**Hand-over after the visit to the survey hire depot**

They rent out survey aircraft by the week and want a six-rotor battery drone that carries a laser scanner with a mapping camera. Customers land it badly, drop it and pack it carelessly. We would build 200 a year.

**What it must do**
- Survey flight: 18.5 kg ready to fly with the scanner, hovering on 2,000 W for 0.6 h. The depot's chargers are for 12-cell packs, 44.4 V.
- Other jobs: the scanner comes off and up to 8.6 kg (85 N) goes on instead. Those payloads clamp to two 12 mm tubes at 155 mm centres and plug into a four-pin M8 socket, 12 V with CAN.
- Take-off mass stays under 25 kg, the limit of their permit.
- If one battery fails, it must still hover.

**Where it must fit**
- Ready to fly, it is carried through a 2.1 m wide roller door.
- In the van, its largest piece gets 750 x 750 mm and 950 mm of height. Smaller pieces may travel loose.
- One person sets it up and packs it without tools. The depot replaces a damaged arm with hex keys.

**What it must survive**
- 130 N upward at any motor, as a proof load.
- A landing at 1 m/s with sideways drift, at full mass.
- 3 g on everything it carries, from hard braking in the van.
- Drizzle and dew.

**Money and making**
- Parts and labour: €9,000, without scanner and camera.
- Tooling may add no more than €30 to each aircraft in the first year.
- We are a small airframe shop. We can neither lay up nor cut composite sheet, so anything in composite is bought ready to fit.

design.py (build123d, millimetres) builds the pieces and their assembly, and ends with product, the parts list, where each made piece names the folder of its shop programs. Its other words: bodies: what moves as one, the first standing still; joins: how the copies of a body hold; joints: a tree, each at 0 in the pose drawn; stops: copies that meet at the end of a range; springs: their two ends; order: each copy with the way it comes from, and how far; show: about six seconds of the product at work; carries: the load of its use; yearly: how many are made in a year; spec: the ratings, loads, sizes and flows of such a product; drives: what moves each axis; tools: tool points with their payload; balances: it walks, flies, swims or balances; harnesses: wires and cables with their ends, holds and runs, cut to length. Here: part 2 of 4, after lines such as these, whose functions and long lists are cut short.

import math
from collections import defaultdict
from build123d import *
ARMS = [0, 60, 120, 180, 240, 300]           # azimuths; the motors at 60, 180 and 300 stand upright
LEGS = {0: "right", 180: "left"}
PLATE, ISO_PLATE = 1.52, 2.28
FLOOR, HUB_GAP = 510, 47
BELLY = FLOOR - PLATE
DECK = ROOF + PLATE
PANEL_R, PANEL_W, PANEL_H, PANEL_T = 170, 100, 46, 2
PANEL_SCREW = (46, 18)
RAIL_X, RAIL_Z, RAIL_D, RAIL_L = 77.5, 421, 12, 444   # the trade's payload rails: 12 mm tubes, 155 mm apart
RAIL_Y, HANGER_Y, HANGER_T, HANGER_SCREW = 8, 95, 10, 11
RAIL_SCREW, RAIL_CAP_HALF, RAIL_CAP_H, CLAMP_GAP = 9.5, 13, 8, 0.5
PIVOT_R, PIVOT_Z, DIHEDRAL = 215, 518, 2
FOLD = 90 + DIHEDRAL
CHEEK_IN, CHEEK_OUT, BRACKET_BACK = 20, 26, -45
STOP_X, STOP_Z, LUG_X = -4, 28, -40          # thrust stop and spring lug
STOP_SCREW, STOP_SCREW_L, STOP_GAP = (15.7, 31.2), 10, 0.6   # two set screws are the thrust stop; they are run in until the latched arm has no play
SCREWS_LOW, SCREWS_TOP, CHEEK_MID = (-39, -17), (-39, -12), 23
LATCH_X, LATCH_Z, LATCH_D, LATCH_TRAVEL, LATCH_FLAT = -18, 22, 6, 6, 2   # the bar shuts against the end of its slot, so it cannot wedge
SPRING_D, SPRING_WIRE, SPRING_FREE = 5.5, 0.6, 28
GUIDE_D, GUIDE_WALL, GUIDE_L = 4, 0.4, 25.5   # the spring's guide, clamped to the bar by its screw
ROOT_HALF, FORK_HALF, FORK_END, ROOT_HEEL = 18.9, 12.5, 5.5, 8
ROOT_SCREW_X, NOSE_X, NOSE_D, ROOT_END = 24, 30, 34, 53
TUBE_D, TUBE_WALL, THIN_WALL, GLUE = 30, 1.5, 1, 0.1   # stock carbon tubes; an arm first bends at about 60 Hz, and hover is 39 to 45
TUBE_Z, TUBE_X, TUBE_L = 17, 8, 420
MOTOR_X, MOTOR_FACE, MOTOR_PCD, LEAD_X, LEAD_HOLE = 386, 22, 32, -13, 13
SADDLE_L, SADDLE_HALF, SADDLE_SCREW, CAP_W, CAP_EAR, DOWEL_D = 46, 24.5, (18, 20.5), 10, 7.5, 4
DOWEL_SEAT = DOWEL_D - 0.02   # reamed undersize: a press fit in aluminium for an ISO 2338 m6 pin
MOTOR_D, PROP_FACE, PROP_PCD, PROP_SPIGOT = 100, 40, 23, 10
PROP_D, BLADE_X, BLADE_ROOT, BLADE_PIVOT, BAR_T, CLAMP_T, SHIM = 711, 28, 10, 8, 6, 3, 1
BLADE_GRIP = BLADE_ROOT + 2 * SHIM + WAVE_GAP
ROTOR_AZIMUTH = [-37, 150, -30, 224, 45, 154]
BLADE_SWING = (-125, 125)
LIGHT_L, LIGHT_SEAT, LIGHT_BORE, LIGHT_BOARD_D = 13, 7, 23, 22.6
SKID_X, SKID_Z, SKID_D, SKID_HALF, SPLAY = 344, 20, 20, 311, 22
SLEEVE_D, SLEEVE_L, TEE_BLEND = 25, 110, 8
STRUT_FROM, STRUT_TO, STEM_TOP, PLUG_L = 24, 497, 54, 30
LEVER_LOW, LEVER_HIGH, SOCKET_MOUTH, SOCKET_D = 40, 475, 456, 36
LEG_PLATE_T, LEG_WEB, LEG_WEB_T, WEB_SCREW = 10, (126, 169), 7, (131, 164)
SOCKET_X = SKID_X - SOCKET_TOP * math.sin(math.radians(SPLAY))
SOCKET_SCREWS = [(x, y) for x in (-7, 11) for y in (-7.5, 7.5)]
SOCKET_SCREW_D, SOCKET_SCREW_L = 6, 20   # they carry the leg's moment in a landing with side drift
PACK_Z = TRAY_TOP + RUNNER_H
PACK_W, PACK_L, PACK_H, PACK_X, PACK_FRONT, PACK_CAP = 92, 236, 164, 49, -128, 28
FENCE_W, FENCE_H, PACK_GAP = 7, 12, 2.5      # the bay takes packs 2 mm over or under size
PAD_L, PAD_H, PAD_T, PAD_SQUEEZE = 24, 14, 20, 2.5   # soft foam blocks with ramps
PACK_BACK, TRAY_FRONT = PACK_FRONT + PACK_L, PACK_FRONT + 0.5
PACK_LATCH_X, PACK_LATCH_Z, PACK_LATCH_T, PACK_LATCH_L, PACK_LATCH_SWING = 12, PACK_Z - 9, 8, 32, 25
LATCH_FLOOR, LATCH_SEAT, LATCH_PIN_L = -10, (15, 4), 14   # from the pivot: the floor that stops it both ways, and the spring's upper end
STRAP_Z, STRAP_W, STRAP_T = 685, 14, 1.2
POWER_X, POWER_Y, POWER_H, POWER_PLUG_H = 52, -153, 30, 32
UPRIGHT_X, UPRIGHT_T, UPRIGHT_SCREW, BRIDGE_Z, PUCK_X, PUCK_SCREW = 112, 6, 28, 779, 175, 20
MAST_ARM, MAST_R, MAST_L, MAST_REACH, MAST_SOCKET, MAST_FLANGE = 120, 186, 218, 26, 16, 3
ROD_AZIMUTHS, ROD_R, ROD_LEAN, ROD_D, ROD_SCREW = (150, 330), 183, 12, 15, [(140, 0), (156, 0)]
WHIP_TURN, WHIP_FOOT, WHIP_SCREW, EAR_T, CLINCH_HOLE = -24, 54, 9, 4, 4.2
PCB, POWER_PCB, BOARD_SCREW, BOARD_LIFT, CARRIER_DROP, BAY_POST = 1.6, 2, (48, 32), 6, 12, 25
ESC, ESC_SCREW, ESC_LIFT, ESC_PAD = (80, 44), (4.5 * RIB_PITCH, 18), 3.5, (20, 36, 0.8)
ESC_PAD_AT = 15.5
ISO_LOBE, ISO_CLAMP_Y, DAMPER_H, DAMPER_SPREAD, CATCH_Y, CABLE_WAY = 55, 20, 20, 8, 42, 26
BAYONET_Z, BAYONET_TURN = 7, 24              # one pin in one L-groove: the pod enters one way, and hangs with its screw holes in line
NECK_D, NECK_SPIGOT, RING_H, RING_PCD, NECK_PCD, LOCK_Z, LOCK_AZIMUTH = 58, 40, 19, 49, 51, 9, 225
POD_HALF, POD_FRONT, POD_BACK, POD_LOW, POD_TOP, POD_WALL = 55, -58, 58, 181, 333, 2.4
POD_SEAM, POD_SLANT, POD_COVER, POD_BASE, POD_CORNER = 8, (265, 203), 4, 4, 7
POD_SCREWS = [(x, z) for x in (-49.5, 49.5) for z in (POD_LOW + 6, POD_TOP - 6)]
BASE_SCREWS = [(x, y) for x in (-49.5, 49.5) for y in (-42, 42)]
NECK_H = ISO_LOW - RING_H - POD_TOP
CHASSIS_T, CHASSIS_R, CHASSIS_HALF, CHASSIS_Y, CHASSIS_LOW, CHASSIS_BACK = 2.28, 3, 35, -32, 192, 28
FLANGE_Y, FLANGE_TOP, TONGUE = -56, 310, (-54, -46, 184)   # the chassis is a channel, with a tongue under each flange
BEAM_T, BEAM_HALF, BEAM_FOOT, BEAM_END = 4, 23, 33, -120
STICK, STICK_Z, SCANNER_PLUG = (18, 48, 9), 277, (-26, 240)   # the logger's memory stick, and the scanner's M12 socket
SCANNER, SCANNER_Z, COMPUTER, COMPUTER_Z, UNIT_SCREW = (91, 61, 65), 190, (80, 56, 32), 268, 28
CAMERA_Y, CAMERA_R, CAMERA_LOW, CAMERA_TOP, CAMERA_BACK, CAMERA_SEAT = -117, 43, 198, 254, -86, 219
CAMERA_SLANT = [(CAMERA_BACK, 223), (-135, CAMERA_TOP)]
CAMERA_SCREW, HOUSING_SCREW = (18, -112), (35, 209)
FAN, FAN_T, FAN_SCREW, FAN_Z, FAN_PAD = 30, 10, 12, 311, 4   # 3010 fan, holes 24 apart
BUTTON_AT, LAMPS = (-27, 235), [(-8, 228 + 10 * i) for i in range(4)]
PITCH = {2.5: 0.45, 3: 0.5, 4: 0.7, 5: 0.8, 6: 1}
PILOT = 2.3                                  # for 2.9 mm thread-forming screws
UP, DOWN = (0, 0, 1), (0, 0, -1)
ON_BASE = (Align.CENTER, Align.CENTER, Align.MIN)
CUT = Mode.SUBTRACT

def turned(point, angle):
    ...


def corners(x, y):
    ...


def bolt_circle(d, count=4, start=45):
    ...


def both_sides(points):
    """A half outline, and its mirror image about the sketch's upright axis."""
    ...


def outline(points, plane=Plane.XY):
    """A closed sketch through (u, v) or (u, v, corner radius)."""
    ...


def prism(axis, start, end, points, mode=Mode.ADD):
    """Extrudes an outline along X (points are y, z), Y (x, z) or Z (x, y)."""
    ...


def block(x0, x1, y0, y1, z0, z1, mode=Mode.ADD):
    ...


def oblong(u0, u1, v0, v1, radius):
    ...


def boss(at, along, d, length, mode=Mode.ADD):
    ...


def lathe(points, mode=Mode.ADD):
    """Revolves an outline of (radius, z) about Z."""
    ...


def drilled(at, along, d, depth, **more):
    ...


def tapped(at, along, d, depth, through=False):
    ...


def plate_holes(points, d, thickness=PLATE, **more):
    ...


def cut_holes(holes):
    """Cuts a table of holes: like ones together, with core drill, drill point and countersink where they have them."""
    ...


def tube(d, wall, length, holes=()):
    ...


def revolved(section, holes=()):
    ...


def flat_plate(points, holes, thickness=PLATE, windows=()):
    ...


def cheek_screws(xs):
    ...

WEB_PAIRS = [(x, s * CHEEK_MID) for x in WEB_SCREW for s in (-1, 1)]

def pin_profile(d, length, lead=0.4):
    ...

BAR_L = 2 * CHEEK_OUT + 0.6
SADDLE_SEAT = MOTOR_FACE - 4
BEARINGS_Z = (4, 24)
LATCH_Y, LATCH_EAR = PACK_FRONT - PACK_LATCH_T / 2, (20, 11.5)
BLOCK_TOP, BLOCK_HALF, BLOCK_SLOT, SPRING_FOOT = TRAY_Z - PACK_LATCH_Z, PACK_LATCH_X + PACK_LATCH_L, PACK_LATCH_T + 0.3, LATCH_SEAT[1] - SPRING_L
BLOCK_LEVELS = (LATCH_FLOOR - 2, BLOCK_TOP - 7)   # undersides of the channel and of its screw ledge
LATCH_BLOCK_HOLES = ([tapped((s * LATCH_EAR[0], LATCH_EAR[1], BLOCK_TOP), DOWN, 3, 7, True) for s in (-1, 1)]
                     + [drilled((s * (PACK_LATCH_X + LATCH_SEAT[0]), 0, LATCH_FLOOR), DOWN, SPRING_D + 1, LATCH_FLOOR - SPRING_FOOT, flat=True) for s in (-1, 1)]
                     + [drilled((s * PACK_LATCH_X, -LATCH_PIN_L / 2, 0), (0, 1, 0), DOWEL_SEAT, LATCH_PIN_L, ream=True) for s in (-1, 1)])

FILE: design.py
def make_latch_block():
    """A channel for both pack latches: its front wall takes the packs' push. The pivots lie on z = 0."""
    side = LATCH_PIN_L / 2
    with BuildPart() as part:
        block(-BLOCK_HALF, BLOCK_HALF, -side, side, BLOCK_LEVELS[0], BLOCK_TOP)
        for s in (-1, 1):
            ear = both_sides([(7, side - 1), (7, side), (4, side, 2.5), (4, LATCH_EAR[1] + 4, 3)])
            prism("Z", BLOCK_LEVELS[1], BLOCK_TOP, [(s * LATCH_EAR[0] + u, *rest) for u, *rest in ear])
            boss((s * (PACK_LATCH_X + LATCH_SEAT[0]), 0, LATCH_FLOOR), DOWN, SPRING_D + 4, LATCH_FLOOR - SPRING_FOOT + 1.5)
        block(-BLOCK_HALF, BLOCK_HALF, -BLOCK_SLOT / 2, BLOCK_SLOT / 2, LATCH_FLOOR, BLOCK_TOP, CUT)
        cut_holes(LATCH_BLOCK_HOLES)
    return part.part


PACK_LATCH_HOLES = [drilled((0, 0, PACK_LATCH_T), DOWN, DOWEL_D + 0.1, PACK_LATCH_T),
                    drilled((LATCH_SEAT[0], LATCH_SEAT[1] - 8, PACK_LATCH_T / 2), (0, 1, 0), SPRING_D + 0.7, 8, flat=True)]


def make_pack_latch():
    """A sprung gate across the lane. The pack presses it down going in, and it snaps up 11 mm in front of it; the pack's push, along the pin, cannot open it."""
    pressed = [(PACK_LATCH_L - 10, -6, 4), (PACK_LATCH_L - 7, LATCH_FLOOR), (PACK_LATCH_L, LATCH_FLOOR, 1), (PACK_LATCH_L, 8.5, 3), (4, 8.5, 6)]
    return flat_plate([(-6, 4, 4), (-6, LATCH_FLOOR), (-3, LATCH_FLOOR), *[turned(p, PACK_LATCH_SWING) for p in pressed]], PACK_LATCH_HOLES, PACK_LATCH_T)


def make_pack_strap():
    """Runs from one upright round the backs of both packs to the other, with a cam buckle and a loose tail."""
    t, inner, corner = STRAP_T, UPRIGHT_X - UPRIGHT_T / 2, PACK_X + PACK_W / 2
    with BuildPart() as part:
        band = [(inner, UPRIGHT_WAIST), (corner + t, PACK_BACK + t, 3), (-corner - t, PACK_BACK + t, 3), (-inner, UPRIGHT_WAIST)]
        prism("Z", 0, STRAP_W, band + [(t - inner, UPRIGHT_WAIST), (-corner, PACK_BACK, 2), (corner, PACK_BACK, 2), (inner - t, UPRIGHT_WAIST)])
        with BuildSketch():
            with Locations((-UPRIGHT_X, 0), (UPRIGHT_X, 0)):
                Rectangle(UPRIGHT_T + 2 * t, 2 * (UPRIGHT_WAIST + t))
                Rectangle(UPRIGHT_T, 2 * UPRIGHT_WAIST, mode=CUT)
        extrude(amount=STRAP_W)
        prism("X", -inner - 3, 3 - inner, oblong(14, 34, -3, STRAP_W + 3, 3))
        block(1 - inner, 1 + t - inner, 17, 17 + STRAP_W, -85, 0)
    return part.part


UPRIGHT_H, UPRIGHT_WAIST = BRIDGE_Z - DECK, 9
UPRIGHT_HOLES = [tapped((s * UPRIGHT_SCREW, y, UPRIGHT_T / 2), (0, way, 0), 3, 7.5) for s in (-1, 1) for y, way in ((0, 1), (UPRIGHT_H, -1))]


def make_bridge_upright():
    h = UPRIGHT_H
    edge = both_sides([(34, 0), (34, 12, 10), (UPRIGHT_WAIST, 100, 40), (UPRIGHT_WAIST, h - 70, 40), (36, h - 12, 10), (36, h)])
    return flat_plate(edge, UPRIGHT_HOLES, UPRIGHT_T, [[(-25, 4, 4), (25, 4, 4), (0, 112, 4)], [(-27, h - 4, 4), (0, h - 76, 4), (27, h - 4, 4)]])


PUCK_SCREWS = [(x, y) for x, y in corners(PUCK_X, PUCK_SCREW)]
PUCK_LEAD, KEEPER_SCREWS = 22, [(-99, 0), (0, 0), (99, 0)]
BRIDGE_HOLES = plate_holes(corners(UPRIGHT_X, UPRIGHT_SCREW) + PUCK_SCREWS + KEEPER_SCREWS, 3.4) + plate_holes([(s * (PUCK_X - PUCK_LEAD), 0) for s in (-1, 1)], 12)


def make_bridge():
    return flat_plate(both_sides([(UPRIGHT_X + 6, -38, 30), (PUCK_X + 26, -24, 20), (PUCK_X + 26, 24, 20), (UPRIGHT_X + 6, 38, 30)]), BRIDGE_HOLES)


KEEPER_H, TOP_PAD_Z = BRIDGE_Z - PACK_Z - PACK_H - PACK_GAP, PACK_Z + PACK_H + PAD_H - PAD_SQUEEZE
TOP_PADS = [(s * PACK_X + u, 0) for s in (-1, 1) for u in (-26, 26)]


def make_pack_keeper():
    """A beam under the bridge that keeps the packs down in their lanes, with seats for four pads."""
    with BuildPart() as part:
        prism("Z", 0, KEEPER_H, oblong(-105, 105, -3.5, 3.5, 3))
        for x, _ in TOP_PADS:
            prism("Z", 0, KEEPER_H, oblong(x - PAD_T / 2 - 2.5, x + PAD_T / 2 + 2.5, -PAD_L / 2 - 2.5, PAD_L / 2 + 2.5, 2))
            block(x - PAD_T / 2 - 0.5, x + PAD_T / 2 + 0.5, -PAD_L / 2 - 0.5, PAD_L / 2 + 0.5, 0, PAD_H - PAD_SQUEEZE - PACK_GAP, CUT)
        cut_holes([drilled((x, y, KEEPER_H), DOWN, PILOT, 9.5) for x, y in KEEPER_SCREWS])
    return part.part


def make_pack_pad():
    return flat_plate(both_sides([(PAD_L / 2, 0), (PAD_L / 2, PAD_H - 4.5), (4, PAD_H)]), [], PAD_T)


def make_satellite_puck():
    with BuildPart() as part:
        lathe([(0, 0), (31, 0), (35, 4, 1), (35, 15, 5), (0, 17)])
        cut_holes([drilled((0, s * PUCK_SCREW, 0), UP, 3, 7) for s in (-1, 1)])
    return part.part


def make_puck_lamp():
    with BuildPart() as part:
        revolve(outline([(35, 5), (36.5, 5, 1), (36.5, 10, 1), (35, 10)], Plane.XZ), Axis.Z, 30)
    return part.part


def pack_section(inset, radius):
    return oblong(inset - PACK_W / 2, PACK_W / 2 - inset, inset, PACK_H - inset, radius)


def make_pack_case():
    with BuildPart() as part:
        prism("Y", PACK_CAP, PACK_L, pack_section(0, 5))
        chamfer(part.edges().group_by(Axis.Y)[-1], 2)
        for s in (-1, 1):                    # sunk side panels between the edge bands
            prism("X", s * (PACK_W / 2 - 1.5), s * PACK_W / 2, oblong(PACK_CAP + 2, PACK_L - 14, 14, PACK_H - 16, 3), CUT)
        prism("Y", PACK_CAP, PACK_L - 3, pack_section(3.5, 2), CUT)
    return part.part


GAUGE_X, BUTTON_Z = -33, 48


def make_pack_cap():
    with BuildPart() as part:
        prism("Y", 0, PACK_CAP, pack_section(0, 5))
        chamfer(part.edges().group_by(Axis.Y)[0], 2)
        chamfer(part.edges().group_by(Axis.Y)[-1], 0.8)
        prism("Y", 5, PACK_CAP, pack_section(3.5, 2), CUT)
        prism("Y", 0, 1.2, oblong(GAUGE_X - 9, GAUGE_X + 9, 32, 112, 4), CUT)
        prism("Y", 0, 2, oblong(-16, 36, 22, 118, 5), CUT)
        for s in (-1, 1):                    # raised shoulders beside the lead
            prism("Y", -4, 0, oblong(s * 14, s * 43, PACK_H - 36, PACK_H - 3, 3))
        cut_holes([drilled((x, -4, PACK_H / 2 + z), (0, 1, 0), 6, 7) for x, z in corners(38, 72)])
    return part.part


def make_pack_gauge():
    with BuildPart() as part:
        block(GAUGE_X - 1, GAUGE_X + 1, 0.9, 1.2, 64, 102)
        for i in range(4):
            block(GAUGE_X - 4, GAUGE_X + 4, 0, 1.2, 64 + 11 * i, 69 + 11 * i)
    return part.part


def make_pack_button():
    with BuildPart() as part:
        boss((GAUGE_X, 1.2, BUTTON_Z), (0, -1, 0), 13, 2.5)
    return part.part


def make_pack_cells():
    """Twelve pouch cells with their tabs."""
    with BuildPart() as part:
        for i in range(12):
            block(-39, 39, PACK_CAP + 6, PACK_L - 3, 5 + 13 * i, 16 + 13 * i)
        block(-35, 35, PACK_CAP - 6, PACK_L - 10, 8, 156)
    return part.part


def make_pack_board():
    """Battery management board with protection switches."""
    with BuildPart() as part:
        block(-38, 38, PACK_CAP - 6 - PCB, PACK_CAP - 6, 10, 154)
        for i in range(5):
            block(-30 + 13 * i, -21 + 13 * i, 16, PACK_CAP - 7, 125, 138)
    return part.part


LOOP_RIBS = 45
LOOP = [(26, PACK_H), (26, 186), (2, 213), (-30, 196), (-48, 145), (-49, 100), (-40, 62)]


def make_pack_loop():
    with BuildPart() as part:
        with BuildLine(Plane.YZ) as path:
            Spline(*LOOP, tangents=[(0, 1), (0.3, -1)])
        way = path.wires()[0]
        for i in range(LOOP_RIBS * 2 + 1):
            at = i / LOOP_RIBS / 2
            with BuildSketch(Plane(way @ at, x_dir=(1, 0, 0), z_dir=way % at)):
                SlotOverall(25 + 1.6 * (i % 2), 15 + 1.6 * (i % 2))
        loft(ruled=True)
    return part.part


def make_power_socket():
    """AS150U anti-spark socket in its deck housing."""
    with BuildPart() as part:
        prism("Z", 0, POWER_H, oblong(-15, 15, -8, 8, 6))
        prism("Z", POWER_H - 10, POWER_H, oblong(-13, 13, -6, 6, 4), CUT)
        cut_holes([drilled((x, 3, 0), UP, 3, 7) for x in (-5, 5)])
    return part.part


def make_power_plug():
    with BuildPart() as part:
        prism("Z", 0, POWER_PLUG_H, oblong(-17, 17, -8, 8, 6))
        chamfer(part.edges().group_by(Axis.Z)[-1], 2)
        prism("Z", -10, 0, oblong(-13, 13, -6.02, 6.02, 4))   # grips in its socket
    return part.part


# ================================================================ antennas
MAST_FOOT_HOLES = (plate_holes([(x - MAST_R, y) for x, y in cheek_screws(SCREWS_TOP)], 3.4, MAST_FLANGE)
                   + [drilled((0, 0, MAST_FLANGE + MAST_SOCKET), DOWN, RAIL_D + 2 * GLUE, MAST_SOCKET, flat=True)])
HELIX_SCREWS = bolt_circle(30, 3, 0)
MAST_HEAD_HOLES = (plate_holes([(MAST_REACH + x, y) for x, y in HELIX_SCREWS], 3.4, MAST_FLANGE) + plate_holes([(MAST_REACH, 0)], 16, MAST_FLANGE)
                   + MAST_FOOT_HOLES[-1:])
MAST_TOP = DECK + MAST_FLANGE + MAST_L


def mast_fitting(points, holes):
    with BuildPart() as part:
        prism("Z", 0, MAST_FLANGE, points)
        boss((0, 0, 0), UP, RAIL_D + 4, MAST_FLANGE + MAST_SOCKET)
        cut_holes(holes)
    return part.part


def make_mast_foot():
    return mast_fitting(oblong(-15, 22, -28, 28, 5), MAST_FOOT_HOLES)


def make_mast_head():
    return mast_fitting([(-10, -10, 8), (MAST_REACH + 22, -26, 18), (MAST_REACH + 22, 26, 18), (-10, 10, 8)], MAST_HEAD_HOLES)


def make_mast():
    return tube(RAIL_D, THIN_WALL, MAST_L)


def make_helix_antenna():
    with BuildPart() as part:
        lathe([(0, 0), (19, 0), (19, 8), (22, 9), (22, 14), (21.5, 15), (20, 98, 18), (0, 98)])
        cut_holes([drilled((x, y, 0), UP, 3, 7) for x, y in HELIX_SCREWS])
    return part.part


ROD_SEAT = Pos(ROD_R, 0, -7) * Rot(0, 180 - ROD_LEAN, 0)


def make_antenna_mount():
    tail = ROD_SCREW[0][0] - 5
    with BuildPart() as part:
        prism("Y", -11.5, 11.5, [(tail, 0), (ROD_R + 11, 0), (ROD_R + 14, -17, 2), (ROD_R - 9, -22, 2), (tail, -10, 2)])
        for d, z, depth in ((ROD_D + 0.3, -0.1, 25), (3.4, -4, 5), (6.5, -12.9, 10)):   # socket, and the screw in the rod's foot
            boss((ROD_SEAT * Pos(0, 0, z)).position, Plane(ROD_SEAT).z_dir, d, depth, CUT)
        cut_holes([drilled((*p, z), DOWN, d, 20) for p in ROD_SCREW for d, z in ((3.4, 0), (6.5, -EAR_T))])
    return part.part


def make_rod_antenna():
    with BuildPart() as part:
        lathe([(0, 0), (ROD_D / 2, 0), (ROD_D / 2, 30), (6.5, 31), (6.5, 33), (ROD_D / 2, 34), (ROD_D / 2, 128, 3), (0, 128)])
        cut_holes([drilled((0, 0, 0), UP, 3, 7)])
    return part.part


def make_whip_antenna():
    with BuildPart() as part:
        lathe([(0, 0), (5, 0), (5, -8), (3, -10), (3, -82, 1), (0, -82)])
        with Locations(Plane((-12, 0, -74), z_dir=(1, 0, 0))):
            Cone(3.6, 2, 124, align=ON_BASE)
        with BuildSketch():
            SlotCenterToCenter(2 * WHIP_SCREW, 8, WHIP_FOOT)
        extrude(amount=-EAR_T)
        cut_holes([drilled((x, y, 0), DOWN, 3.4, EAR_T) for x, y in bolt_circle(2 * WHIP_SCREW, 2, WHIP_FOOT)])
    return part.part


# ================================================================ payload rails and isolator
HANGER_H = BELLY - RAIL_Z
HANGER_HOLES = ([tapped((s * HANGER_SCREW, HANGER_H, 0), (0, -1, 0), 3, 7.5) for s in (-1, 1)] + [drilled((0, HANGER_H, 0), (0, -1, 0), 6.5, 2.5, blind=True)]
                + [tapped((s * RAIL_SCREW, CLAMP_GAP, 0), (0, 1, 0), 3, 8.5) for s in (-1, 1)])
RAIL_CAP_HOLES = [drilled((s * RAIL_SCREW, RAIL_CAP_H, 0), (0, -1, 0), 3.4, RAIL_CAP_H - CLAMP_GAP) for s in (-1, 1)]
RAIL_CLAMP_HOLES = [tapped(h["at"], h["along"], 3, h["depth"], True) for h in RAIL_CAP_HOLES]


def rail_half(edge, holes, windows=()):
    with BuildPart() as part:
        with BuildSketch():
            add(outline(both_sides([(RAIL_CAP_HALF, CLAMP_GAP), *edge])))
            Circle(RAIL_D / 2, mode=CUT)
            for window in windows:
                add(outline(window), mode=CUT)
        extrude(amount=HANGER_T / 2, both=True)
        cut_holes(holes)
    return part.part


def make_rail_hanger():
    h = HANGER_H
    return rail_half([(RAIL_CAP_HALF, 12, 3), (9, 17, 4), (9, h - 18, 4), (15, h - 10, 3), (15, h)], HANGER_HOLES, [oblong(-5.5, 5.5, 13, h - 11, 5)])


def make_rail_cap():
    return rail_half([(RAIL_CAP_HALF, RAIL_CAP_H, 0.5)], RAIL_CAP_HOLES)


def make_rail_clamp():
    return rail_half([(RAIL_CAP_HALF, RAIL_CAP_H, 0.5)], RAIL_CLAMP_HOLES)


def make_rail():
    return tube(RAIL_D, THIN_WALL, RAIL_L)


def make_rail_plug():
    r = RAIL_D / 2 - THIN_WALL + 0.3
    with BuildPart() as part:
        lathe([(0, -9), (r - 0.8, -9), (r, -7.5), (r, 0), (6.5, 0), (6.5, 6, 4), (0, 6)])
    return part.part


def make_cable_strap():
    with BuildPart() as part:
        prism("Z", 0, 24, oblong(-14, 14, -10, 10, 5))
        block(-9, 9, -HANGER_T / 2, HANGER_T / 2, 0, 24, CUT)
    return part.part


DAMPERS = [turned((ISO_LOBE + s * DAMPER_SPREAD, ISO_LOBE - s * DAMPER_SPREAD), a) for a in range(0, 360, 90) for s in (-1, 1)]
CATCHES = [(0, -CATCH_Y), (0, CATCH_Y)]
ISO_CLAMP_SCREWS = [(x + s * RAIL_SCREW, y) for x, y in corners(RAIL_X, ISO_CLAMP_Y) for s in (-1, 1)]
ISO_UPPER_HOLES = plate_holes(DAMPERS + CATCHES + ISO_CLAMP_SCREWS, 3.4, ISO_PLATE) + plate_holes([(0, 0)], 64, ISO_PLATE)
ISO_LOWER_HOLES = [h for points, d in ((DAMPERS + bolt_circle(RING_PCD, 4, 0), 3.4), (CATCHES, 12), ([(0, 0)], CABLE_WAY + 4)) for h in plate_holes(points, d, ISO_PLATE)]
ISO_WINDOWS = [[turned(p, a) for p in oblong(39, 67, -12, 12, 5)] for a in range(45, 360, 90)]


def make_isolator_frame():
    side = [(93, 27, 4), (68, 31, 3), (76, 48, 9), (48, 76, 9), (24, 50, 12)]
    return flat_plate(both_sides([(x, -y, r) for x, y, r in reversed(side)] + side), ISO_UPPER_HOLES, ISO_PLATE, ISO_WINDOWS)


def make_isolator_cross():
    arm = [(53, 24, 12), (76, 48, 9), (48, 76, 9), (24, 53, 12)]
    return flat_plate([turned(p, a) for a in range(0, 360, 90) for p in arm], ISO_LOWER_HOLES, ISO_PLATE, ISO_WINDOWS)


def make_damper():
    h = DAMPER_H
    with BuildPart() as part:
        lathe([(0, 0), (8, 0), (8, 2), (6, 3), (11, h / 2, 6), (6, h - 3), (8, h - 2), (8, h), (0, h)])
        cut_holes([drilled((0, 0, 0), UP, 3, 7), drilled((0, 0, h), DOWN, 3, 7)])
    return part.part


CATCH_L = DAMPER_H + 8
CATCH_HOLES = [tapped((0, 0, CATCH_L), DOWN, 3, 7)]
CATCH_SECTION = [(0, 0), (7.5, 0), (7.5, 2), (3.5, 2), (3.5, CATCH_L - 0.3), (3.2, CATCH_L), (0, CATCH_L)]


def make_catch_post():
    return revolved(CATCH_SECTION, CATCH_HOLES)   # keeps the pod if the dampers tear


LOCK_WAYS = [turned((1, 0, 0), a) for a in (LOCK_AZIMUTH, LOCK_AZIMUTH + 180)]
BAYONET_PIN = drilled(turned((NECK_D / 2, 0, BAYONET_Z), 90 + BAYONET_TURN / 2), turned((-1, 0, 0), 90 + BAYONET_TURN / 2), DOWEL_SEAT, 10, ream=True)
RING_HOLES = ([tapped((x, y, RING_H), DOWN, 3, 6.5) for x, y in bolt_circle(RING_PCD, 4, 0)] + [BAYONET_PIN]
              + [drilled((x * NECK_D / 2, y * NECK_D / 2, LOCK_Z), (-x, -y, 0), 4.2, 10) for x, y, _ in LOCK_WAYS])
NECK_HOLES = ([tapped((x, y, 0), UP, 3, 6.5) for x, y in bolt_circle(NECK_PCD)]
              + [tapped((x * NECK_SPIGOT / 2, y * NECK_SPIGOT / 2, NECK_H + LOCK_Z), (-x, -y, 0), 4, 8, True) for x, y, _ in LOCK_WAYS])
NECK_R, RING_BORE, NECK_TOP = NECK_D / 2, NECK_SPIGOT / 2, NECK_H + 16
NECK_FIT, GROOVE_FLOOR, GROOVE_HALF = RING_BORE - 0.04, RING_BORE - 4.5, 6.5
RING_SECTION = [(RING_BORE + 1, 0), (NECK_R - 1, 0), (NECK_R, 1), (NECK_R, RING_H), (RING_BORE, RING_H), (RING_BORE, 1)]
NECK_SECTION = [(22, 0), (NECK_R, 0), (NECK_R, NECK_H - 1), (NECK_R - 1, NECK_H), (NECK_FIT, NECK_H), (NECK_FIT, NECK_TOP - 1), (NECK_FIT - 1, NECK_TOP),
                (CABLE_WAY / 2, NECK_TOP), (CABLE_WAY / 2, NECK_H - 3), (22, NECK_H - 3)]


def make_coupling_ring():
    return revolved(RING_SECTION, RING_HOLES)


def make_pod_neck():
    hook = NECK_H + BAYONET_Z + DOWEL_D / 2 + 0.1
    with BuildPart() as part:
        lathe(NECK_SECTION)
        prism("Y", GROOVE_FLOOR, RING_BORE, [(GROOVE_HALF, NECK_TOP), (GROOVE_HALF, hook - 5.4, 2.5), (-GROOVE_HALF, hook - 5.4, 2.5), (-GROOVE_HALF, hook, 2.5),
                                             (0.8, hook, 1), (0.8, NECK_TOP - 2), (-0.7, NECK_TOP)], CUT)
        cut_holes(NECK_HOLES)
    return part.part


# ================================================================ lidar pod
def pod_section(inset=0, low=POD_LOW):
    return both_sides([(POD_HALF - inset, low), (POD_HALF - inset, POD_TOP - inset, POD_CORNER - inset)])


def pod_wing(gap):
    """The part of each side that belongs to the rear cover."""
    return [(POD_SEAM + gap, POD_TOP - 11 - gap), (POD_SEAM + gap, POD_SLANT[0] + gap), (POD_BACK, POD_SLANT[1] + 2 * gap), (POD_BACK, POD_TOP - 11 - gap)]


def make_pod_body():
    with BuildPart() as part:
        prism("Y", POD_FRONT, POD_BACK, pod_section())
        prism("Y", POD_FRONT, POD_BACK, pod_section(POD_WALL), CUT)
        for s in (-1, 1):                    # screw beads in the corners
            block(s * 46, s * (POD_HALF - 1), POD_FRONT, POD_BACK, POD_LOW, POD_LOW + 10)
            block(s * 46, s * (POD_HALF - 2.2), POD_FRONT, POD_BACK, POD_TOP - 10, POD_TOP - 2.2)
        prism("X", -POD_HALF, POD_HALF, pod_wing(0), CUT)
        prism("X", -POD_HALF, 0.8 - POD_HALF, oblong(10, 15, 190, 248, 2), CUT)   # groove beside the seam
        cut_holes([drilled((x, y, z), (0, way, 0), PILOT, 11) for x, z in POD_SCREWS for y, way in ((POD_FRONT, 1), (POD_BACK, -1))]
                  + [drilled((x, y, POD_LOW), UP, PILOT, 10) for x, y in BASE_SCREWS]
                  + [drilled((x, y, POD_TOP), DOWN, 3.4, POD_WALL) for x, y in bolt_circle(NECK_PCD)] + [drilled((0, 0, POD_TOP), DOWN, CABLE_WAY, POD_WALL)]
                  + [drilled((-POD_HALF, *BUTTON_AT), (1, 0, 0), 15.6, POD_WALL)] + [drilled((-POD_HALF, *p), (1, 0, 0), 3.6, POD_WALL) for p in LAMPS])
    return part.part


FAN_SCREWS = [(x, FAN_Z + z) for x, z in corners(FAN_SCREW, FAN_SCREW)]


def stick_section(gap=0):
    return [(x, STICK_Z + z, 2 + gap) for x, z in corners(STICK[0] / 2 + gap, STICK[2] / 2 + gap)]


def make_pod_rear_cover():
    with BuildPart() as part:
        prism("Y", POD_BACK, POD_BACK + POD_COVER, pod_section(low=POD_LOW - POD_BASE))
        chamfer(part.edges().group_by(Axis.Y)[-1], 2)
        for s in (-1, 1):
            prism("X", s * (POD_HALF - POD_WALL), s * POD_HALF, pod_wing(0.3))
        for i in range(6):                   # air inlet
            block(-30, 30, POD_BACK, POD_BACK + POD_COVER, 205 + 8 * i, 208 + 8 * i, CUT)
        block(-16, 16, POD_BACK - FAN_PAD, POD_BACK, FAN_Z - 16, FAN_Z + 16)   # seat and outlet of the fan
        boss((0, POD_BACK, FAN_Z), (0, -1, 0), FAN - 3, FAN_PAD, CUT)
        prism("Y", POD_BACK, POD_BACK + POD_COVER, stick_section(0.3), CUT)
        for z, half in ((-9, 7), (-3, 12), (3, 12), (9, 7)):
            block(-half, half, POD_BACK, POD_BACK + POD_COVER, FAN_Z + z - 2, FAN_Z + z + 2, CUT)
        cut_holes([drilled((x, POD_BACK, z), (0, 1, 0), 3.3, POD_COVER) for x, z in POD_SCREWS]
                  + [drilled((x, POD_BACK - FAN_PAD, z), (0, 1, 0), PILOT, 6.8) for x, z in FAN_SCREWS])
    return part.part


def make_pod_fan():
    with BuildPart() as part:
        with BuildSketch():
            RectangleRounded(FAN, FAN, 2)
            Circle(FAN / 2 - 1, mode=CUT)
            Circle(8)
            with PolarLocations(11, 7):
                Rectangle(7, 1)
        extrude(amount=FAN_T)
        cut_holes(plate_holes(corners(FAN_SCREW, FAN_SCREW), 3.2, FAN_T))
    return part.part


CAMERA_PLAN = both_sides([(CAMERA_R, POD_FRONT), (CAMERA_R, CAMERA_Y - CAMERA_R, CAMERA_R - 0.5)])
HOUSING_GRIP, PLUG_Z = 3, 251
CAMERA_SCREWS = [(s * CAMERA_SCREW[0], CAMERA_SCREW[1]) for s in (-1, 1)]


def make_pod_front_cover():
    face = POD_FRONT - POD_COVER
    with BuildPart() as part:
        prism("X", -CAMERA_R, CAMERA_R, [(face, POD_LOW - 1), (CAMERA_BACK + 5, CAMERA_LOW), (CAMERA_BACK, CAMERA_LOW), *CAMERA_SLANT, (-88, 260, 30), (face, 282)])   # nose over the camera
        prism("Z", POD_LOW - POD_BASE, POD_TOP, CAMERA_PLAN, Mode.INTERSECT)
        prism("Y", POD_FRONT - 1.5, POD_FRONT, pod_section(0, POD_LOW - POD_BASE))
        loft([outline(pod_section(0, POD_LOW - POD_BASE), Plane.XZ.offset(1.5 - POD_FRONT)), outline(pod_section(1.5, POD_LOW - POD_BASE + 1.5), Plane.XZ.offset(-face))])
        loft([outline(both_sides([(52, 230), (52, 300), (12, POD_TOP - 3)]), Plane.XZ.offset(-face)),
              outline(both_sides([(36, 245), (36, 288), (3, 312)]), Plane.XZ.offset(8 - face))])   # creased brow
        prism("X", -1, 1, [(face, POD_TOP - 2), (face - 9, 312), (face - 8, 294), (face, 294)])   # its ridge
        for s in (-1, 1):                    # cheeks that blend the nose into the face
            loft([outline([(s * 40, 192), (s * 46, 196), (s * 52, 262), (s * 40, 274)], Plane.XZ.offset(-face - 1)),
                  outline([(s * 40, 204), (s * 42, 205), (s * 42.5, 222), (s * 40, 224)], Plane.XZ.offset(-CAMERA_BACK - 2))])
        # the shell stands clear of the camera's beam, and lets a key down to its two screws
        prism("X", -BEAM_HALF - 1, BEAM_HALF + 1, [(POD_FRONT, CAMERA_SEAT - 1), (BEAM_END + 3, CAMERA_SEAT - 1), (BEAM_END + 3, CAMERA_SEAT + 26), (POD_FRONT, CAMERA_SEAT + 26)], CUT)
        cut_holes([drilled((x, y, CAMERA_SEAT), UP, 8, 45) for x, y in CAMERA_SCREWS])
        cut_holes([drilled((x, POD_FRONT, z), (0, -1, 0), 3.3, POD_COVER) for x, z in POD_SCREWS]
                  + [drilled((s * HOUSING_SCREW[0], POD_FRONT, HOUSING_SCREW[1]), (0, -1, 0), d, POD_FRONT - CAMERA_BACK - land) for s in (-1, 1) for d, land in ((3.3, 0), (8, HOUSING_GRIP))]
                  + [drilled((0, POD_FRONT, HOUSING_SCREW[1]), (0, -1, 0), 14, POD_FRONT - CAMERA_BACK)])
    return part.part


def make_camera_housing():
    with BuildPart() as part:
        prism("Z", CAMERA_LOW, CAMERA_TOP, CAMERA_PLAN)
        chamfer(part.edges().group_by(Axis.Z)[0] + part.edges().group_by(Axis.Z)[-1], 2)
        prism("X", -CAMERA_R, CAMERA_R, [(POD_FRONT, CAMERA_LOW), (CAMERA_BACK, CAMERA_LOW), *CAMERA_SLANT, (POD_FRONT, CAMERA_TOP)], CUT)
        boss((0, CAMERA_Y, CAMERA_LOW), UP, 54.6, CAMERA_SEAT - CAMERA_LOW, CUT)
        block(-6, 6, CAMERA_Y, CAMERA_BACK, CAMERA_LOW + 4, CAMERA_SEAT - 3, CUT)   # way of the camera's lead
        cut_holes([drilled((s * HOUSING_SCREW[0], CAMERA_BACK, HOUSING_SCREW[1]), (0, -1, 0), PILOT, 9) for s in (-1, 1)])
        block(-BEAM_HALF - 1, BEAM_HALF + 1, BEAM_END - 1, POD_FRONT, CAMERA_SEAT - 1, CAMERA_TOP, CUT)   # room for the camera's beam
    return part.part


def make_nose_plug():
    return revolved(pin_profile(8.4, 5, 0.6))


def make_camera():
    """Camera core with the bright barrel of its lens, looking down."""
    with BuildPart() as part:
        lathe([(0, CAMERA_SEAT), (27, CAMERA_SEAT), (27, 197.5), (34, 197.5), (34, 190), (33, 189), (34, 188), (34, 184), (0, 184)])
        cut_holes([drilled((s * CAMERA_SCREW[0], CAMERA_SCREW[1] - CAMERA_Y, CAMERA_SEAT), DOWN, 3, 7) for s in (-1, 1)])
    return part.part


def make_camera_lens():
    with BuildPart() as part:
        lathe([(0, 184), (32, 184), (32, 180), (27, 180), (26, 182), (18, 182), (17, 180), (13, 180), (12, 182), (0, 180.5)])
    return part.part


WINDOW = (-34, 34, -32, 28)


def make_pod_base():
    with BuildPart() as part:
        prism("Y", POD_FRONT + 0.2, POD_BACK - 0.2, both_sides([(POD_HALF - 2, 0), (POD_HALF, 2), (POD_HALF, POD_BASE)]))
        prism("Z", 0, POD_BASE, oblong(*WINDOW, 6), CUT)
        prism("Z", POD_BASE - 2, POD_BASE, oblong(*[v + math.copysign(4.3, v) for v in WINDOW], 3), CUT)
        for s in (-1, 1):                    # sockets that steady the chassis by its tongues
            block(s * (FLANGE_X - 2.5), s * (FLANGE_X + CHASSIS_T + 2.5), TONGUE[0] - 3, TONGUE[1] + 3, POD_BASE, POD_BASE + 9)
            block(s * (FLANGE_X - 0.2), s * (FLANGE_X + CHASSIS_T + 0.2), TONGUE[0] - 0.1, TONGUE[1] + 0.1, POD_BASE + 2, POD_BASE + 9, CUT)
        cut_holes(plate_holes(BASE_SCREWS, 3.3, POD_BASE))
    return part.part


def make_pod_window():
    return flat_plate(oblong(*[v + math.copysign(4, v) for v in WINDOW], 3), [], 2)


def make_window_bumper():
    return flat_plate(oblong(-40, 40, -38, 56, 10), [], 2, [oblong(-35, 35, -33, 51, 6)])


SCANNER_SCREWS = [(x, SCANNER_Z + 32 + z) for x, z in corners(UNIT_SCREW, 20)]
COMPUTER_SCREWS = [(x, COMPUTER_Z + COMPUTER[2] / 2 + z) for x, z in corners(UNIT_SCREW, 11)]
UNIT_SCREWS = SCANNER_SCREWS + COMPUTER_SCREWS
CHASSIS_TOP, FLANGE_X, CAMERA_WAY = POD_TOP - POD_WALL, CHASSIS_HALF + CHASSIS_R, (20, 261.5)
CHASSIS_WEB_HOLES = [(x, z, 3.4) for x, z in UNIT_SCREWS] + [(*CAMERA_WAY, 11)]
FLANGE_EDGE = [(FLANGE_Y, FLANGE_TOP), (FLANGE_Y, CHASSIS_LOW), (TONGUE[0], CHASSIS_LOW), (TONGUE[0], TONGUE[2] + 1), (TONGUE[0] + 1, TONGUE[2]),
               (TONGUE[1] - 1, TONGUE[2]), (TONGUE[1], TONGUE[2] + 1), (TONGUE[1], CHASSIS_LOW)]
CHASSIS_TOP_HOLES = [(x, y, 3.4) for x, y in bolt_circle(NECK_PCD)] + [(0, 0, CABLE_WAY)]

def make_pod_chassis():
    """A channel that holds scanner, inertial unit and the camera's beam rigid to each other."""
    t, y = CHASSIS_T, CHASSIS_Y
    with BuildPart() as part:
        prism("X", -CHASSIS_HALF, CHASSIS_HALF, [(y, CHASSIS_LOW), (y, CHASSIS_TOP - t, CHASSIS_R), (CHASSIS_BACK, CHASSIS_TOP - t), (CHASSIS_BACK, CHASSIS_TOP),
                                                 (y - t, CHASSIS_TOP, CHASSIS_R + t), (y - t, CHASSIS_LOW)])
        root = y - t - CHASSIS_R - 1
        for s in (-1, 1):
            prism("Z", CHASSIS_LOW, FLANGE_TOP, [(s * (CHASSIS_HALF - 1), y), (s * (FLANGE_X + t), y, CHASSIS_R + t), (s * (FLANGE_X + t), root),
                                                 (s * FLANGE_X, root), (s * FLANGE_X, y - t, CHASSIS_R), (s * (CHASSIS_HALF - 1), y - t)])
            prism("X", s * FLANGE_X, s * (FLANGE_X + t), [(root, CHASSIS_LOW), (root, FLANGE_TOP), *FLANGE_EDGE])
        cut_holes([drilled((u, y, z), (0, -1, 0), d, t) for u, z, d in CHASSIS_WEB_HOLES] + [drilled((u, v, CHASSIS_TOP), DOWN, d, t) for u, v, d in CHASSIS_TOP_HOLES])
    return part.part


BEAM_FACE, BEAM_RIB = CHASSIS_Y - CHASSIS_T, 1.5
BEAM_HOLES = ([drilled((x, BEAM_FACE, z), (0, -1, 0), 3.4, BEAM_T) for x, z in SCANNER_SCREWS]
              + [drilled((x, y, CAMERA_SEAT), UP, 3.2, BEAM_T) for x, y in CAMERA_SCREWS])


def make_camera_beam():
    """Carries the camera from the scanner's own four screws."""
    low, high, front, deck = SCANNER_Z + 7, SCANNER_Z + 57, BEAM_FACE - BEAM_T, CAMERA_SEAT + BEAM_T
    under = [(front, high), (BEAM_FACE, high), (BEAM_FACE, low), (front, low), (front, CAMERA_SEAT, 5), (BEAM_END, CAMERA_SEAT)]
    with BuildPart() as part:
        block(-BEAM_FOOT, BEAM_FOOT, front, BEAM_FACE, low, high)
        prism("X", -BEAM_HALF, BEAM_HALF, under + [(BEAM_END, deck), (front, deck, 5)])
        prism("X", -BEAM_RIB, BEAM_RIB, under + [(BEAM_END, deck + 2)])
        cut_holes(BEAM_HOLES)
    return part.part


def unit_holes(low, size):
    return [drilled((x, CHASSIS_Y, z), (0, 1, 0), 3, 7) for x, z in UNIT_SCREWS if low < z < low + size[2]]


def make_scanner():
    w, d, h = SCANNER
    with BuildPart() as part:
        prism("Z", SCANNER_Z, SCANNER_Z + h, oblong(-w / 2, w / 2, CHASSIS_Y, CHASSIS_Y + d, 5))
        boss((0, CHASSIS_Y + d / 2, SCANNER_Z), DOWN, 52, 6)
        for i in range(-4, 5):
            block(8 * i - 2, 8 * i + 2, CHASSIS_Y + d - 4, CHASSIS_Y + d, SCANNER_Z, SCANNER_Z + 36, CUT)
        cut_holes(unit_holes(SCANNER_Z, SCANNER) + [drilled((SCANNER_PLUG[0], CHASSIS_Y + d, SCANNER_PLUG[1]), (0, -1, 0), 12, 9)])
    return part.part


PLUG_ELBOW = (18, 22)


def make_scanner_plug():
    with BuildPart() as part:                # angled M12 plug
        lathe([(0, -8), (6, -8), (6, 0), (7.5, 0), (7.5, 9), (6.5, 9), (6.5, PLUG_ELBOW[0] + 7, 3), (0, PLUG_ELBOW[0] + 7)])
        boss((0, 0, PLUG_ELBOW[0]), (0, -1, 0), 10, PLUG_ELBOW[1])
    return part.part


def usb_shell(depth, mode=Mode.ADD):
    """USB type A, 12 x 4.5, at the logger's rear face."""
    block(-6, 6, CHASSIS_Y + COMPUTER[1] - depth, CHASSIS_Y + COMPUTER[1], STICK_Z - 2.25, STICK_Z + 2.25, mode)


def make_data_stick():
    """Takes the points and the pictures, and is pulled out through the rear cover."""
    with BuildPart() as part:
        prism("Y", CHASSIS_Y + COMPUTER[1], CHASSIS_Y + COMPUTER[1] + STICK[1], stick_section())
        chamfer(part.edges().group_by(Axis.Y)[-1], 1)
        usb_shell(12)
    return part.part


def make_pod_computer():
    w, d, h = COMPUTER
    with BuildPart() as part:
        prism("Z", COMPUTER_Z, COMPUTER_Z + h, oblong(-w / 2, w / 2, CHASSIS_Y, CHASSIS_Y + d, 4))
        usb_shell(12.5, CUT)
        cut_holes(unit_holes(COMPUTER_Z, COMPUTER))
    return part.part


def make_pod_keypad():
    x = POD_WALL - POD_HALF
    with BuildPart() as part:
        block(x, x + PCB, -38, -2, 222, 264)
        boss((x, *BUTTON_AT), (-1, 0, 0), 15, POD_WALL + 1)
        for lamp in LAMPS:
            boss((x, *lamp), (-1, 0, 0), 3, POD_WALL)
    return part.part


# ================================================================ standard parts
def key_socket(across, top, depth):
    prism("Z", top - depth, top, bolt_circle(across / math.cos(math.radians(30)), 6, 0), CUT)


def make_screw(kind, d, length):
    """Button, cap, countersunk, set, thumb or tapping screw: the bearing face, or the top of a countersunk or set screw, is z = 0, the shank points down."""
    r = d / 2
    shank = [(0, -length), (0.76 * r, -length), (r, 0.12 * d - length)]
    with BuildPart() as part:
        if kind == "Button":
            lathe(shank + [(r, 0), (0.95 * d, 0), (0.95 * d, 0.08 * d), (0.8 * d, 0.3 * d), (0.42 * d, 0.55 * d), (0, 0.55 * d)])
            key_socket({3: 2, 4: 2.5, 5: 3}[d], 0.55 * d, 0.35 * d)
        elif kind == "Cap":
            head = {2.5: 4.5, 3: 5.5, 4: 7, 5: 8.5}[d] / 2
            lathe(shank + [(r, 0), (head, 0), (head, 0.9 * d), (0.9 * head, d), (0, d)])
            key_socket({2.5: 2, 3: 2.5, 4: 3, 5: 4}[d], d, 0.55 * d)
        elif kind == "Countersunk":
            lathe(shank + [(r, -0.62 * d), (1.12 * d, 0), (0, 0)])
            key_socket({3: 2, 4: 2.5, 5: 3, 6: 4}[d], 0, 0.4 * d)
        elif kind == "Set":
            lathe(shank + [(r, 0), (0, 0)])
            key_socket(d / 2, 0, 0.6 * d)
        elif kind == "Thumb":
            lathe(shank + [(r, 0), (2 * d, 0), (2 * d, d - 1), (2 * d - 0.5, d - 0.5), (0, d - 0.5)])
        else:
            lathe([(0, -length), (0.3, -length), (r, 0.8 * d - length), (r, 0), (2.75, 0), (2.75, 1.4), (1.8, 2.4), (0, 2.4)])
            block(-1.4, 1.4, -0.35, 0.35, 1.1, 2.4, CUT)
            block(-0.35, 0.35, -1.4, 1.4, 1.1, 2.4, CUT)
    return part.part


def make_latch_knob():
    with BuildPart() as part:
        lathe([(0, -6), (1.5, -6), (1.5, 0), (4.5, 0), (4.5, 1), (3.5, 2), (3.5, 5), (5, 6.5), (5, 11, 1), (0, 11)])
    return part.part


def make_dowel(length):
    return revolved(pin_profile(DOWEL_D, length))


def make_blade_nut():
    with BuildPart() as part:
        with BuildSketch():
            RegularPolygon(4, 6, major_radius=False)
            Circle(2.5, mode=CUT)
        extrude(amount=2.5)
    return part.part


def make_clinch_nut():
    return revolved([(1.5, -0.9), (CLINCH_HOLE / 2, -0.9), (CLINCH_HOLE / 2, 0), (3.15, 0), (3.15, 1.5), (1.5, 1.5)])


def make_standoff(length, stud=0):
    """M3 hexagon standoff on z = 0: tapped through, or with a stud below."""
    with BuildPart() as part:
        with BuildSketch():
            RegularPolygon(2.75, 6, major_radius=False)
        extrude(amount=length)
        boss((0, 0, length), DOWN, 3, 8 if stud else length, CUT)
        if stud:
            boss((0, 0, 0), DOWN, 3, stud)
    return part.part


def make_board_spacer():
    return tube(6, 1.4, BOARD_LIFT)


# ================================================================ where each copy goes, and in which order
# Machine screws go in with medium threadlocker; those worked by hand have a locking patch or a wave washer.
PLACES, BODIES, SCREWS = defaultdict(list), defaultdict(list, frame=[]), {}
JOINS, JOINTS, STOPS, SPRINGS, DRIVES = [], [], [], [], []
FLIP, Z_TO_X, Z_TO_Y = Rot(180, 0, 0), Rot(0, 90, 0), Rot(-90, 0, 0)
HOME = Location()


def point(place, *local):
    return [round(v, 4) for v in (place * Pos(*local)).position]


def way(place, local=UP):
    return [round(v, 6) for v in (place * Pos(*local)).position - place.position]


def fit(piece, place, body="frame"):
    PLACES[piece].append(place)
    BODIES[body].append(f"{piece}-{len(PLACES[piece])}")
    return BODIES[body][-1]


def last(piece, back=0):
    return f"{piece}-{len(PLACES[piece]) - back}"


def put(piece, places, body="frame", come=UP, travel=20):
    """One step of the order; the copies come from that side, in the first one's own axes."""
    places = places if isinstance(places, list) else [places]
    return {"put": [fit(piece, p, body) for p in places], "from": way(places[0], come), "travel": travel}


def screw(kind, d, length, places, body="frame"):
    name = f"{kind} screw {'' if kind == 'Tapping' else 'M'}{d}x{length}"
    SCREWS[name] = kind, d, length
    return put(name, places, body, travel=length + 2)


def group(name, steps, come, travel):
    return [{"group": name, "steps": steps}, {"put": ["@" + name], "from": list(come), "travel": travel}]


def join(a, b, how):
    JOINS.append([a if a[-1].isdigit() else last(a), b if b[-1].isdigit() else last(b), how])


def above(points, z, place=HOME):
    return [place * Pos(x, y, z) for x, y in points]


def below(points, z, place=HOME):
    return [place * Pos(x, y, z) * FLIP for x, y in points]


def hinge_at(a):
    return Rot(0, 0, a) * Pos(PIVOT_R, 0, PIVOT_Z)


def arm_at(a):
    return hinge_at(a) * Rot(0, -DIHEDRAL, 0)


def tube_at(a):
    """On the tube's axis, with z toward the motor."""
    return arm_at(a) * Pos(0, 0, TUBE_Z) * (HOME if a % 120 else FLIP)


def panel_at(a):
    return Rot(0, 0, a - 30) * Plane((PANEL_R, 0, FLOOR + HUB_GAP / 2), x_dir=(0, 1, 0), z_dir=(1, 0, 0)).location


def leg_at(a):
    return Rot(0, 0, a) * Pos(SKID_X, 0, SKID_Z) * Rot(0, -SPLAY, 0)


def sideways(s):
    return Rot(-90 * s, 0, 0)


def bracket_steps(n, a):
    at, latch = hinge_at(a), f"latch {n}"
    bar = at * Pos(LATCH_X, 0, LATCH_Z)
    guide = bar * Pos(-LATCH_FLAT, 0, 0) * Rot(0, -90, 0)
    steps = [put("Hinge bracket", at),
             put("Latch bar", bar * Z_TO_Y * Pos(0, 0, -BAR_L / 2), latch, travel=60),
             put("Latch spring", at * Pos(LUG_X, 0, LATCH_Z) * Z_TO_X, come=(1, 0, 0), travel=40),
             put("Guide sleeve", guide, latch, travel=40), screw("Cap", 3, 30, guide * Pos(0, 0, GUIDE_L), latch),
             *[put("Latch knob", bar * sideways(s) * Pos(0, 0, BAR_L / 2), latch, travel=8) for s in (-1, 1)]]
    JOINTS.append({"name": latch, "type": "slide", "on": "frame", "moves": latch, "at": point(bar, 0, 0, 0), "axis": way(at, (-1, 0, 0)), "range": [0, LATCH_TRAVEL]})
    STOPS.extend({"joint": latch, "at": end, "between": [last("Latch bar"), last("Hinge bracket")]} for end in (0, LATCH_TRAVEL))
    SPRINGS.append({"copy": last("Latch spring"), "from": ["frame", point(at, LUG_X, 0, LATCH_Z)], "to": [latch, point(bar, -LATCH_FLAT, 0, 0)]})
    return group(f"bracket {n}", steps, UP, 20)


def panel_steps(n, a):
    at = panel_at(a)
    board = at * Pos(0, 0, -ESC_LIFT) * FLIP
    sink = [put("Ribbed panel", at), put("Thermal pad", at * Pos(ESC_PAD_AT, 0, -ESC_LIFT), come=DOWN)]
    steps = [put("Controller board", board), *group(f"sink {n}", sink, way(at), 20),
             screw("Cap", 2.5, 5, above(corners(*ESC_SCREW), PCB, board))]
    join("Thermal pad", "Ribbed panel", "glue")
    return group(f"panel {n}", steps, way(at), 40) + [screw("Button", 3, 8, above(corners(*PANEL_SCREW), PANEL_T, at))]


def arm_steps(n, a):
    at, axis, arm, rotor = arm_at(a), tube_at(a), f"arm {n}", f"rotor {n}"
    saddle = axis * Pos(MOTOR_X, 0, 0)
    motor, tip = saddle * Pos(0, 0, MOTOR_FACE), axis * Pos(TUBE_X + TUBE_L, 0, 0) * Z_TO_X
    mouth = axis * Pos(TUBE_X, 0, 0) * Z_TO_X
    lens = "Red lens" if 0 < a < 180 else "Clear lens"
    unit = ([fit(p, motor, arm) for p in ("Motor base", "Motor stator", "Motor winding")] + [fit("Motor bearing", motor * Pos(0, 0, z), arm) for z in BEARINGS_Z]
            + [fit(p, rotor_at(a), rotor) for p in ("Motor bell", "Motor magnets")])
    doweled = [put("Motor saddle", saddle, arm), put("Saddle dowel", saddle * Pos(0, 0, TUBE_D / 2 - 2), arm)]
    steps = [put("Arm root", at, arm), *[put("Pivot bush", at * sideways(s) * Pos(0, 0, ROOT_HALF), arm) for s in (-1, 1)],
             screw("Set", 4, STOP_SCREW_L, [hinge_at(a) * Pos(STOP_X + STOP_SCREW_L, s * STOP_SCREW[0], STOP_SCREW[1]) * Z_TO_X for s in (-1, 1)], arm) | {"travel": 18},
             put("Arm tube", mouth, arm, travel=60),
             *[screw("Button", 4, 6, at * Pos(ROOT_SCREW_X, s * ROOT_HALF, TUBE_Z) * sideways(s), arm) for s in (-1, 1)],
             *group(f"motor {n}", [{"put": unit}, *group(f"saddle {n}", doweled, way(saddle, DOWN), 20),
                                   screw("Cap", 4, 10, below(bolt_circle(MOTOR_PCD), SADDLE_SEAT, saddle), arm)], way(saddle), 30),
             put("Saddle cap", [saddle * Pos(s * SADDLE_SCREW[0], 0, 0) for s in (-1, 1)], arm, DOWN),
             screw("Cap", 3, 16, below(corners(*SADDLE_SCREW), -CAP_EAR, saddle), arm),
             *group(f"light {n}", [put("Light holder", tip, arm), put("Light board", tip * Pos(0, 0, LIGHT_SEAT), arm), put(lens, tip * Pos(0, 0, LIGHT_SEAT + PCB), arm)], way(tip), 20),
             put("Wire bush", axis * Pos(FORK_END, 0, 0) * Z_TO_X, arm, DOWN, 40)]
    for i in (0, 1):
        join(last("Pivot bush", i), "Arm root", "press")
        join(last("Saddle cap", i), "Arm tube", "clamp")
    join("Motor saddle", "Arm tube", "clamp")
    join("Saddle dowel", "Motor saddle", "press")
    for pair in (("Arm tube", "Arm root"), ("Light holder", "Arm tube"), ("Light board", "Light holder"), (lens, "Light holder")):
        join(*pair, "glue")
    JOINTS.append({"name": f"fold {n}", "type": "hinge", "on": "frame", "moves": arm, "at": point(at, 0, 0, 0), "axis": way(at, (0, 1, 0)), "range": [0, FOLD],
                   "after": {f"latch {n}": LATCH_TRAVEL, **ready_to_fold(n)}, "holds_by": [f"Latch bar-{n}", last("Arm root")]})
    STOPS.append({"joint": f"fold {n}", "at": 0, "between": [last(f"Set screw M4x{STOP_SCREW_L}"), f"Hinge bracket-{n}"]})
    STOPS.append({"joint": f"fold {n}", "at": FOLD, "between": [last("Arm root"), f"Fold buffer-{n}"]})
    JOINTS.append({"name": rotor, "type": "hinge", "on": arm, "moves": rotor, "at": point(motor, 0, 0, 16), "axis": way(motor)})
    DRIVES.append({"joint": rotor, "by": [last("Motor stator"), last("Motor magnets")], "rated": 1.6, "peak": 2.7, "speed": 3800 * 6, "brake": False})
    return [*group(f"arm {n}", steps, way(hinge_at(a), (1, 0, 0)), 50), put("Pivot pin", hinge_at(a) * Z_TO_Y * Pos(0, 0, -CHEEK_OUT), travel=54),
            *[screw("Button", 5, 8, hinge_at(a) * sideways(s) * Pos(0, 0, CHEEK_OUT)) for s in (-1, 1)]]


def rotor_turn(a):
    """The propeller's angle from its arm, about the motor's own axis."""
    return (ROTOR_AZIMUTH[a // 60] - a) * (1 if a % 120 else -1)


def rotor_at(a):
    return tube_at(a) * Pos(MOTOR_X, 0, MOTOR_FACE) * Rot(0, 0, rotor_turn(a))


LEVER_OUT, LEG_OUT = 13 * 360, 600
ACROSS = {f"rotor {n}": (90 - rotor_turn(a)) % 180 for n, a in enumerate(ARMS, 1)}


def all_six(joint, value):
    return {f"{joint} {n}": value for n, a in enumerate(ARMS, 1)}


def ready_to_fold(n):
    # one arm folds with the legs off and its propeller across; to pack all six, the pod comes off and the blades swing in too
    legs = {f"{side} {joint}": value for side in LEGS.values() for joint, value in (("lever", LEVER_OUT), ("leg", LEG_OUT))}
    return {**legs, f"rotor {n}": ACROSS[f"rotor {n}"]}


def propeller_steps(n, a):
    at, rotor = rotor_at(a) * Pos(0, 0, PROP_FACE), f"rotor {n}"
    pivots, piece = [(BLADE_X, 0), (-BLADE_X, 0)], "Upper blade" if a % 120 else "Lower blade"
    steps = [put("Propeller bar", at, rotor), put("Blade sleeve", above(pivots, BAR_T, at), rotor), put("Blade washer", above(pivots, BAR_T, at), rotor)]
    for i, name in enumerate((f"blade {n}a", f"blade {n}b")):
        place = at * Rot(0, 0, 180 * i) * Pos(BLADE_X, 0, BAR_T + SHIM + BLADE_ROOT / 2)
        steps.append(put(piece, place, name))
        JOINTS.append({"name": name, "type": "hinge", "on": rotor, "moves": name, "at": point(place, 0, 0, 0), "axis": way(place), "range": list(BLADE_SWING),
                       "holds_by": [last("Blade washer", 1 - i), last(piece)]})
    top = BAR_T + 2 * SHIM + BLADE_ROOT
    steps += [put("Blade washer", above(pivots, top - SHIM, at), rotor), put("Blade spring", above(pivots, top, at), rotor),
              put("Propeller clamp", at * Pos(0, 0, BAR_T + BLADE_GRIP), rotor), put("Blade bolt", above(pivots, BAR_T + BLADE_GRIP + CLAMP_T, at), rotor, travel=30),
              put("Blade nut", below(pivots, 0, at), rotor)]
    return group(f"propeller {n}", steps, way(at), 10) + [screw("Cap", 3, 12, above(bolt_circle(PROP_PCD), BAR_T, at), rotor)]


def leg_mount_steps(a):
    plate = Rot(0, 0, a) * Pos(0, 0, BELLY - LEG_PLATE_T)
    steps = [put("Leg plate", plate), put("Leg socket", leg_at(a) * Pos(0, 0, SOCKET_MOUTH), come=DOWN),
             screw("Countersunk", SOCKET_SCREW_D, SOCKET_SCREW_L, above(SOCKET_SCREWS, LEG_PLATE_T, plate * Pos(SOCKET_X, 0, 0)))]
    return group(f"{LEGS[a]} socket", steps, DOWN, 20) + [screw("Button", 3, 18, below(cheek_screws(SCREWS_LOW), 0, plate)), screw("Button", 4, 20, below(WEB_PAIRS, 0, plate))]


def leg_steps(a):
    at, leg, lever, front = leg_at(a), f"{LEGS[a]} leg", f"{LEGS[a]} lever", 1 if a else -1
    skid = [put("Tee sleeve", at, leg), put("Skid", at * Z_TO_Y * Pos(0, 0, -SKID_HALF), leg, travel=SKID_HALF + SLEEVE_L),
            *[put("Foot", at * sideways(s) * Pos(0, 0, SKID_HALF), leg, travel=40) for s in (-1, 1)]]
    steps = [put("Leg strut", at * Pos(0, 0, STRUT_FROM), leg), put("Strut plug", at * Pos(0, 0, STRUT_TO - PLUG_L), leg, travel=40),
             *group(f"{LEGS[a]} skid", skid, way(at, DOWN), 40),
             put("Tee lever", at * Pos(0, front * TUBE_D / 2, LEVER_LOW) * sideways(front) * Rot(0, 0, -150 if a else -40), leg)]
    join("Strut plug", "Leg strut", "glue")
    join("Tee sleeve", "Skid", "glue")
    for i in (0, 1):
        join(last("Foot", i), "Skid", "press")
    pin = at * Pos(SOCKET_D / 2, 0, LEVER_HIGH) * Z_TO_X * Rot(0, 0, 90 * front)
    # the airframe is lifted for this with packs and pod taken out
    JOINTS.append({"name": leg, "type": "slide", "on": "frame", "moves": leg, "at": point(at, 0, 0, LEVER_HIGH), "axis": way(at, DOWN), "range": [0, LEG_OUT],
                   "after": {lever: LEVER_OUT}, "comes_out": True, "lifted": True, "holds_by": [last("Lever screw", -1), last("Strut plug")]})
    JOINTS.append({"name": lever, "type": "screw", "on": leg, "moves": lever, "at": point(pin, 0, 0, 0), "axis": way(pin), "pitch": PITCH[5], "range": [0, LEVER_OUT], "comes_out": True})
    STOPS.append({"joint": leg, "at": 0, "between": [last("Leg strut"), f"Leg socket-{a // 180 + 1}"]})
    return group(leg, steps, way(at, DOWN), 50) + [put("Lever screw", pin, lever, travel=12)]
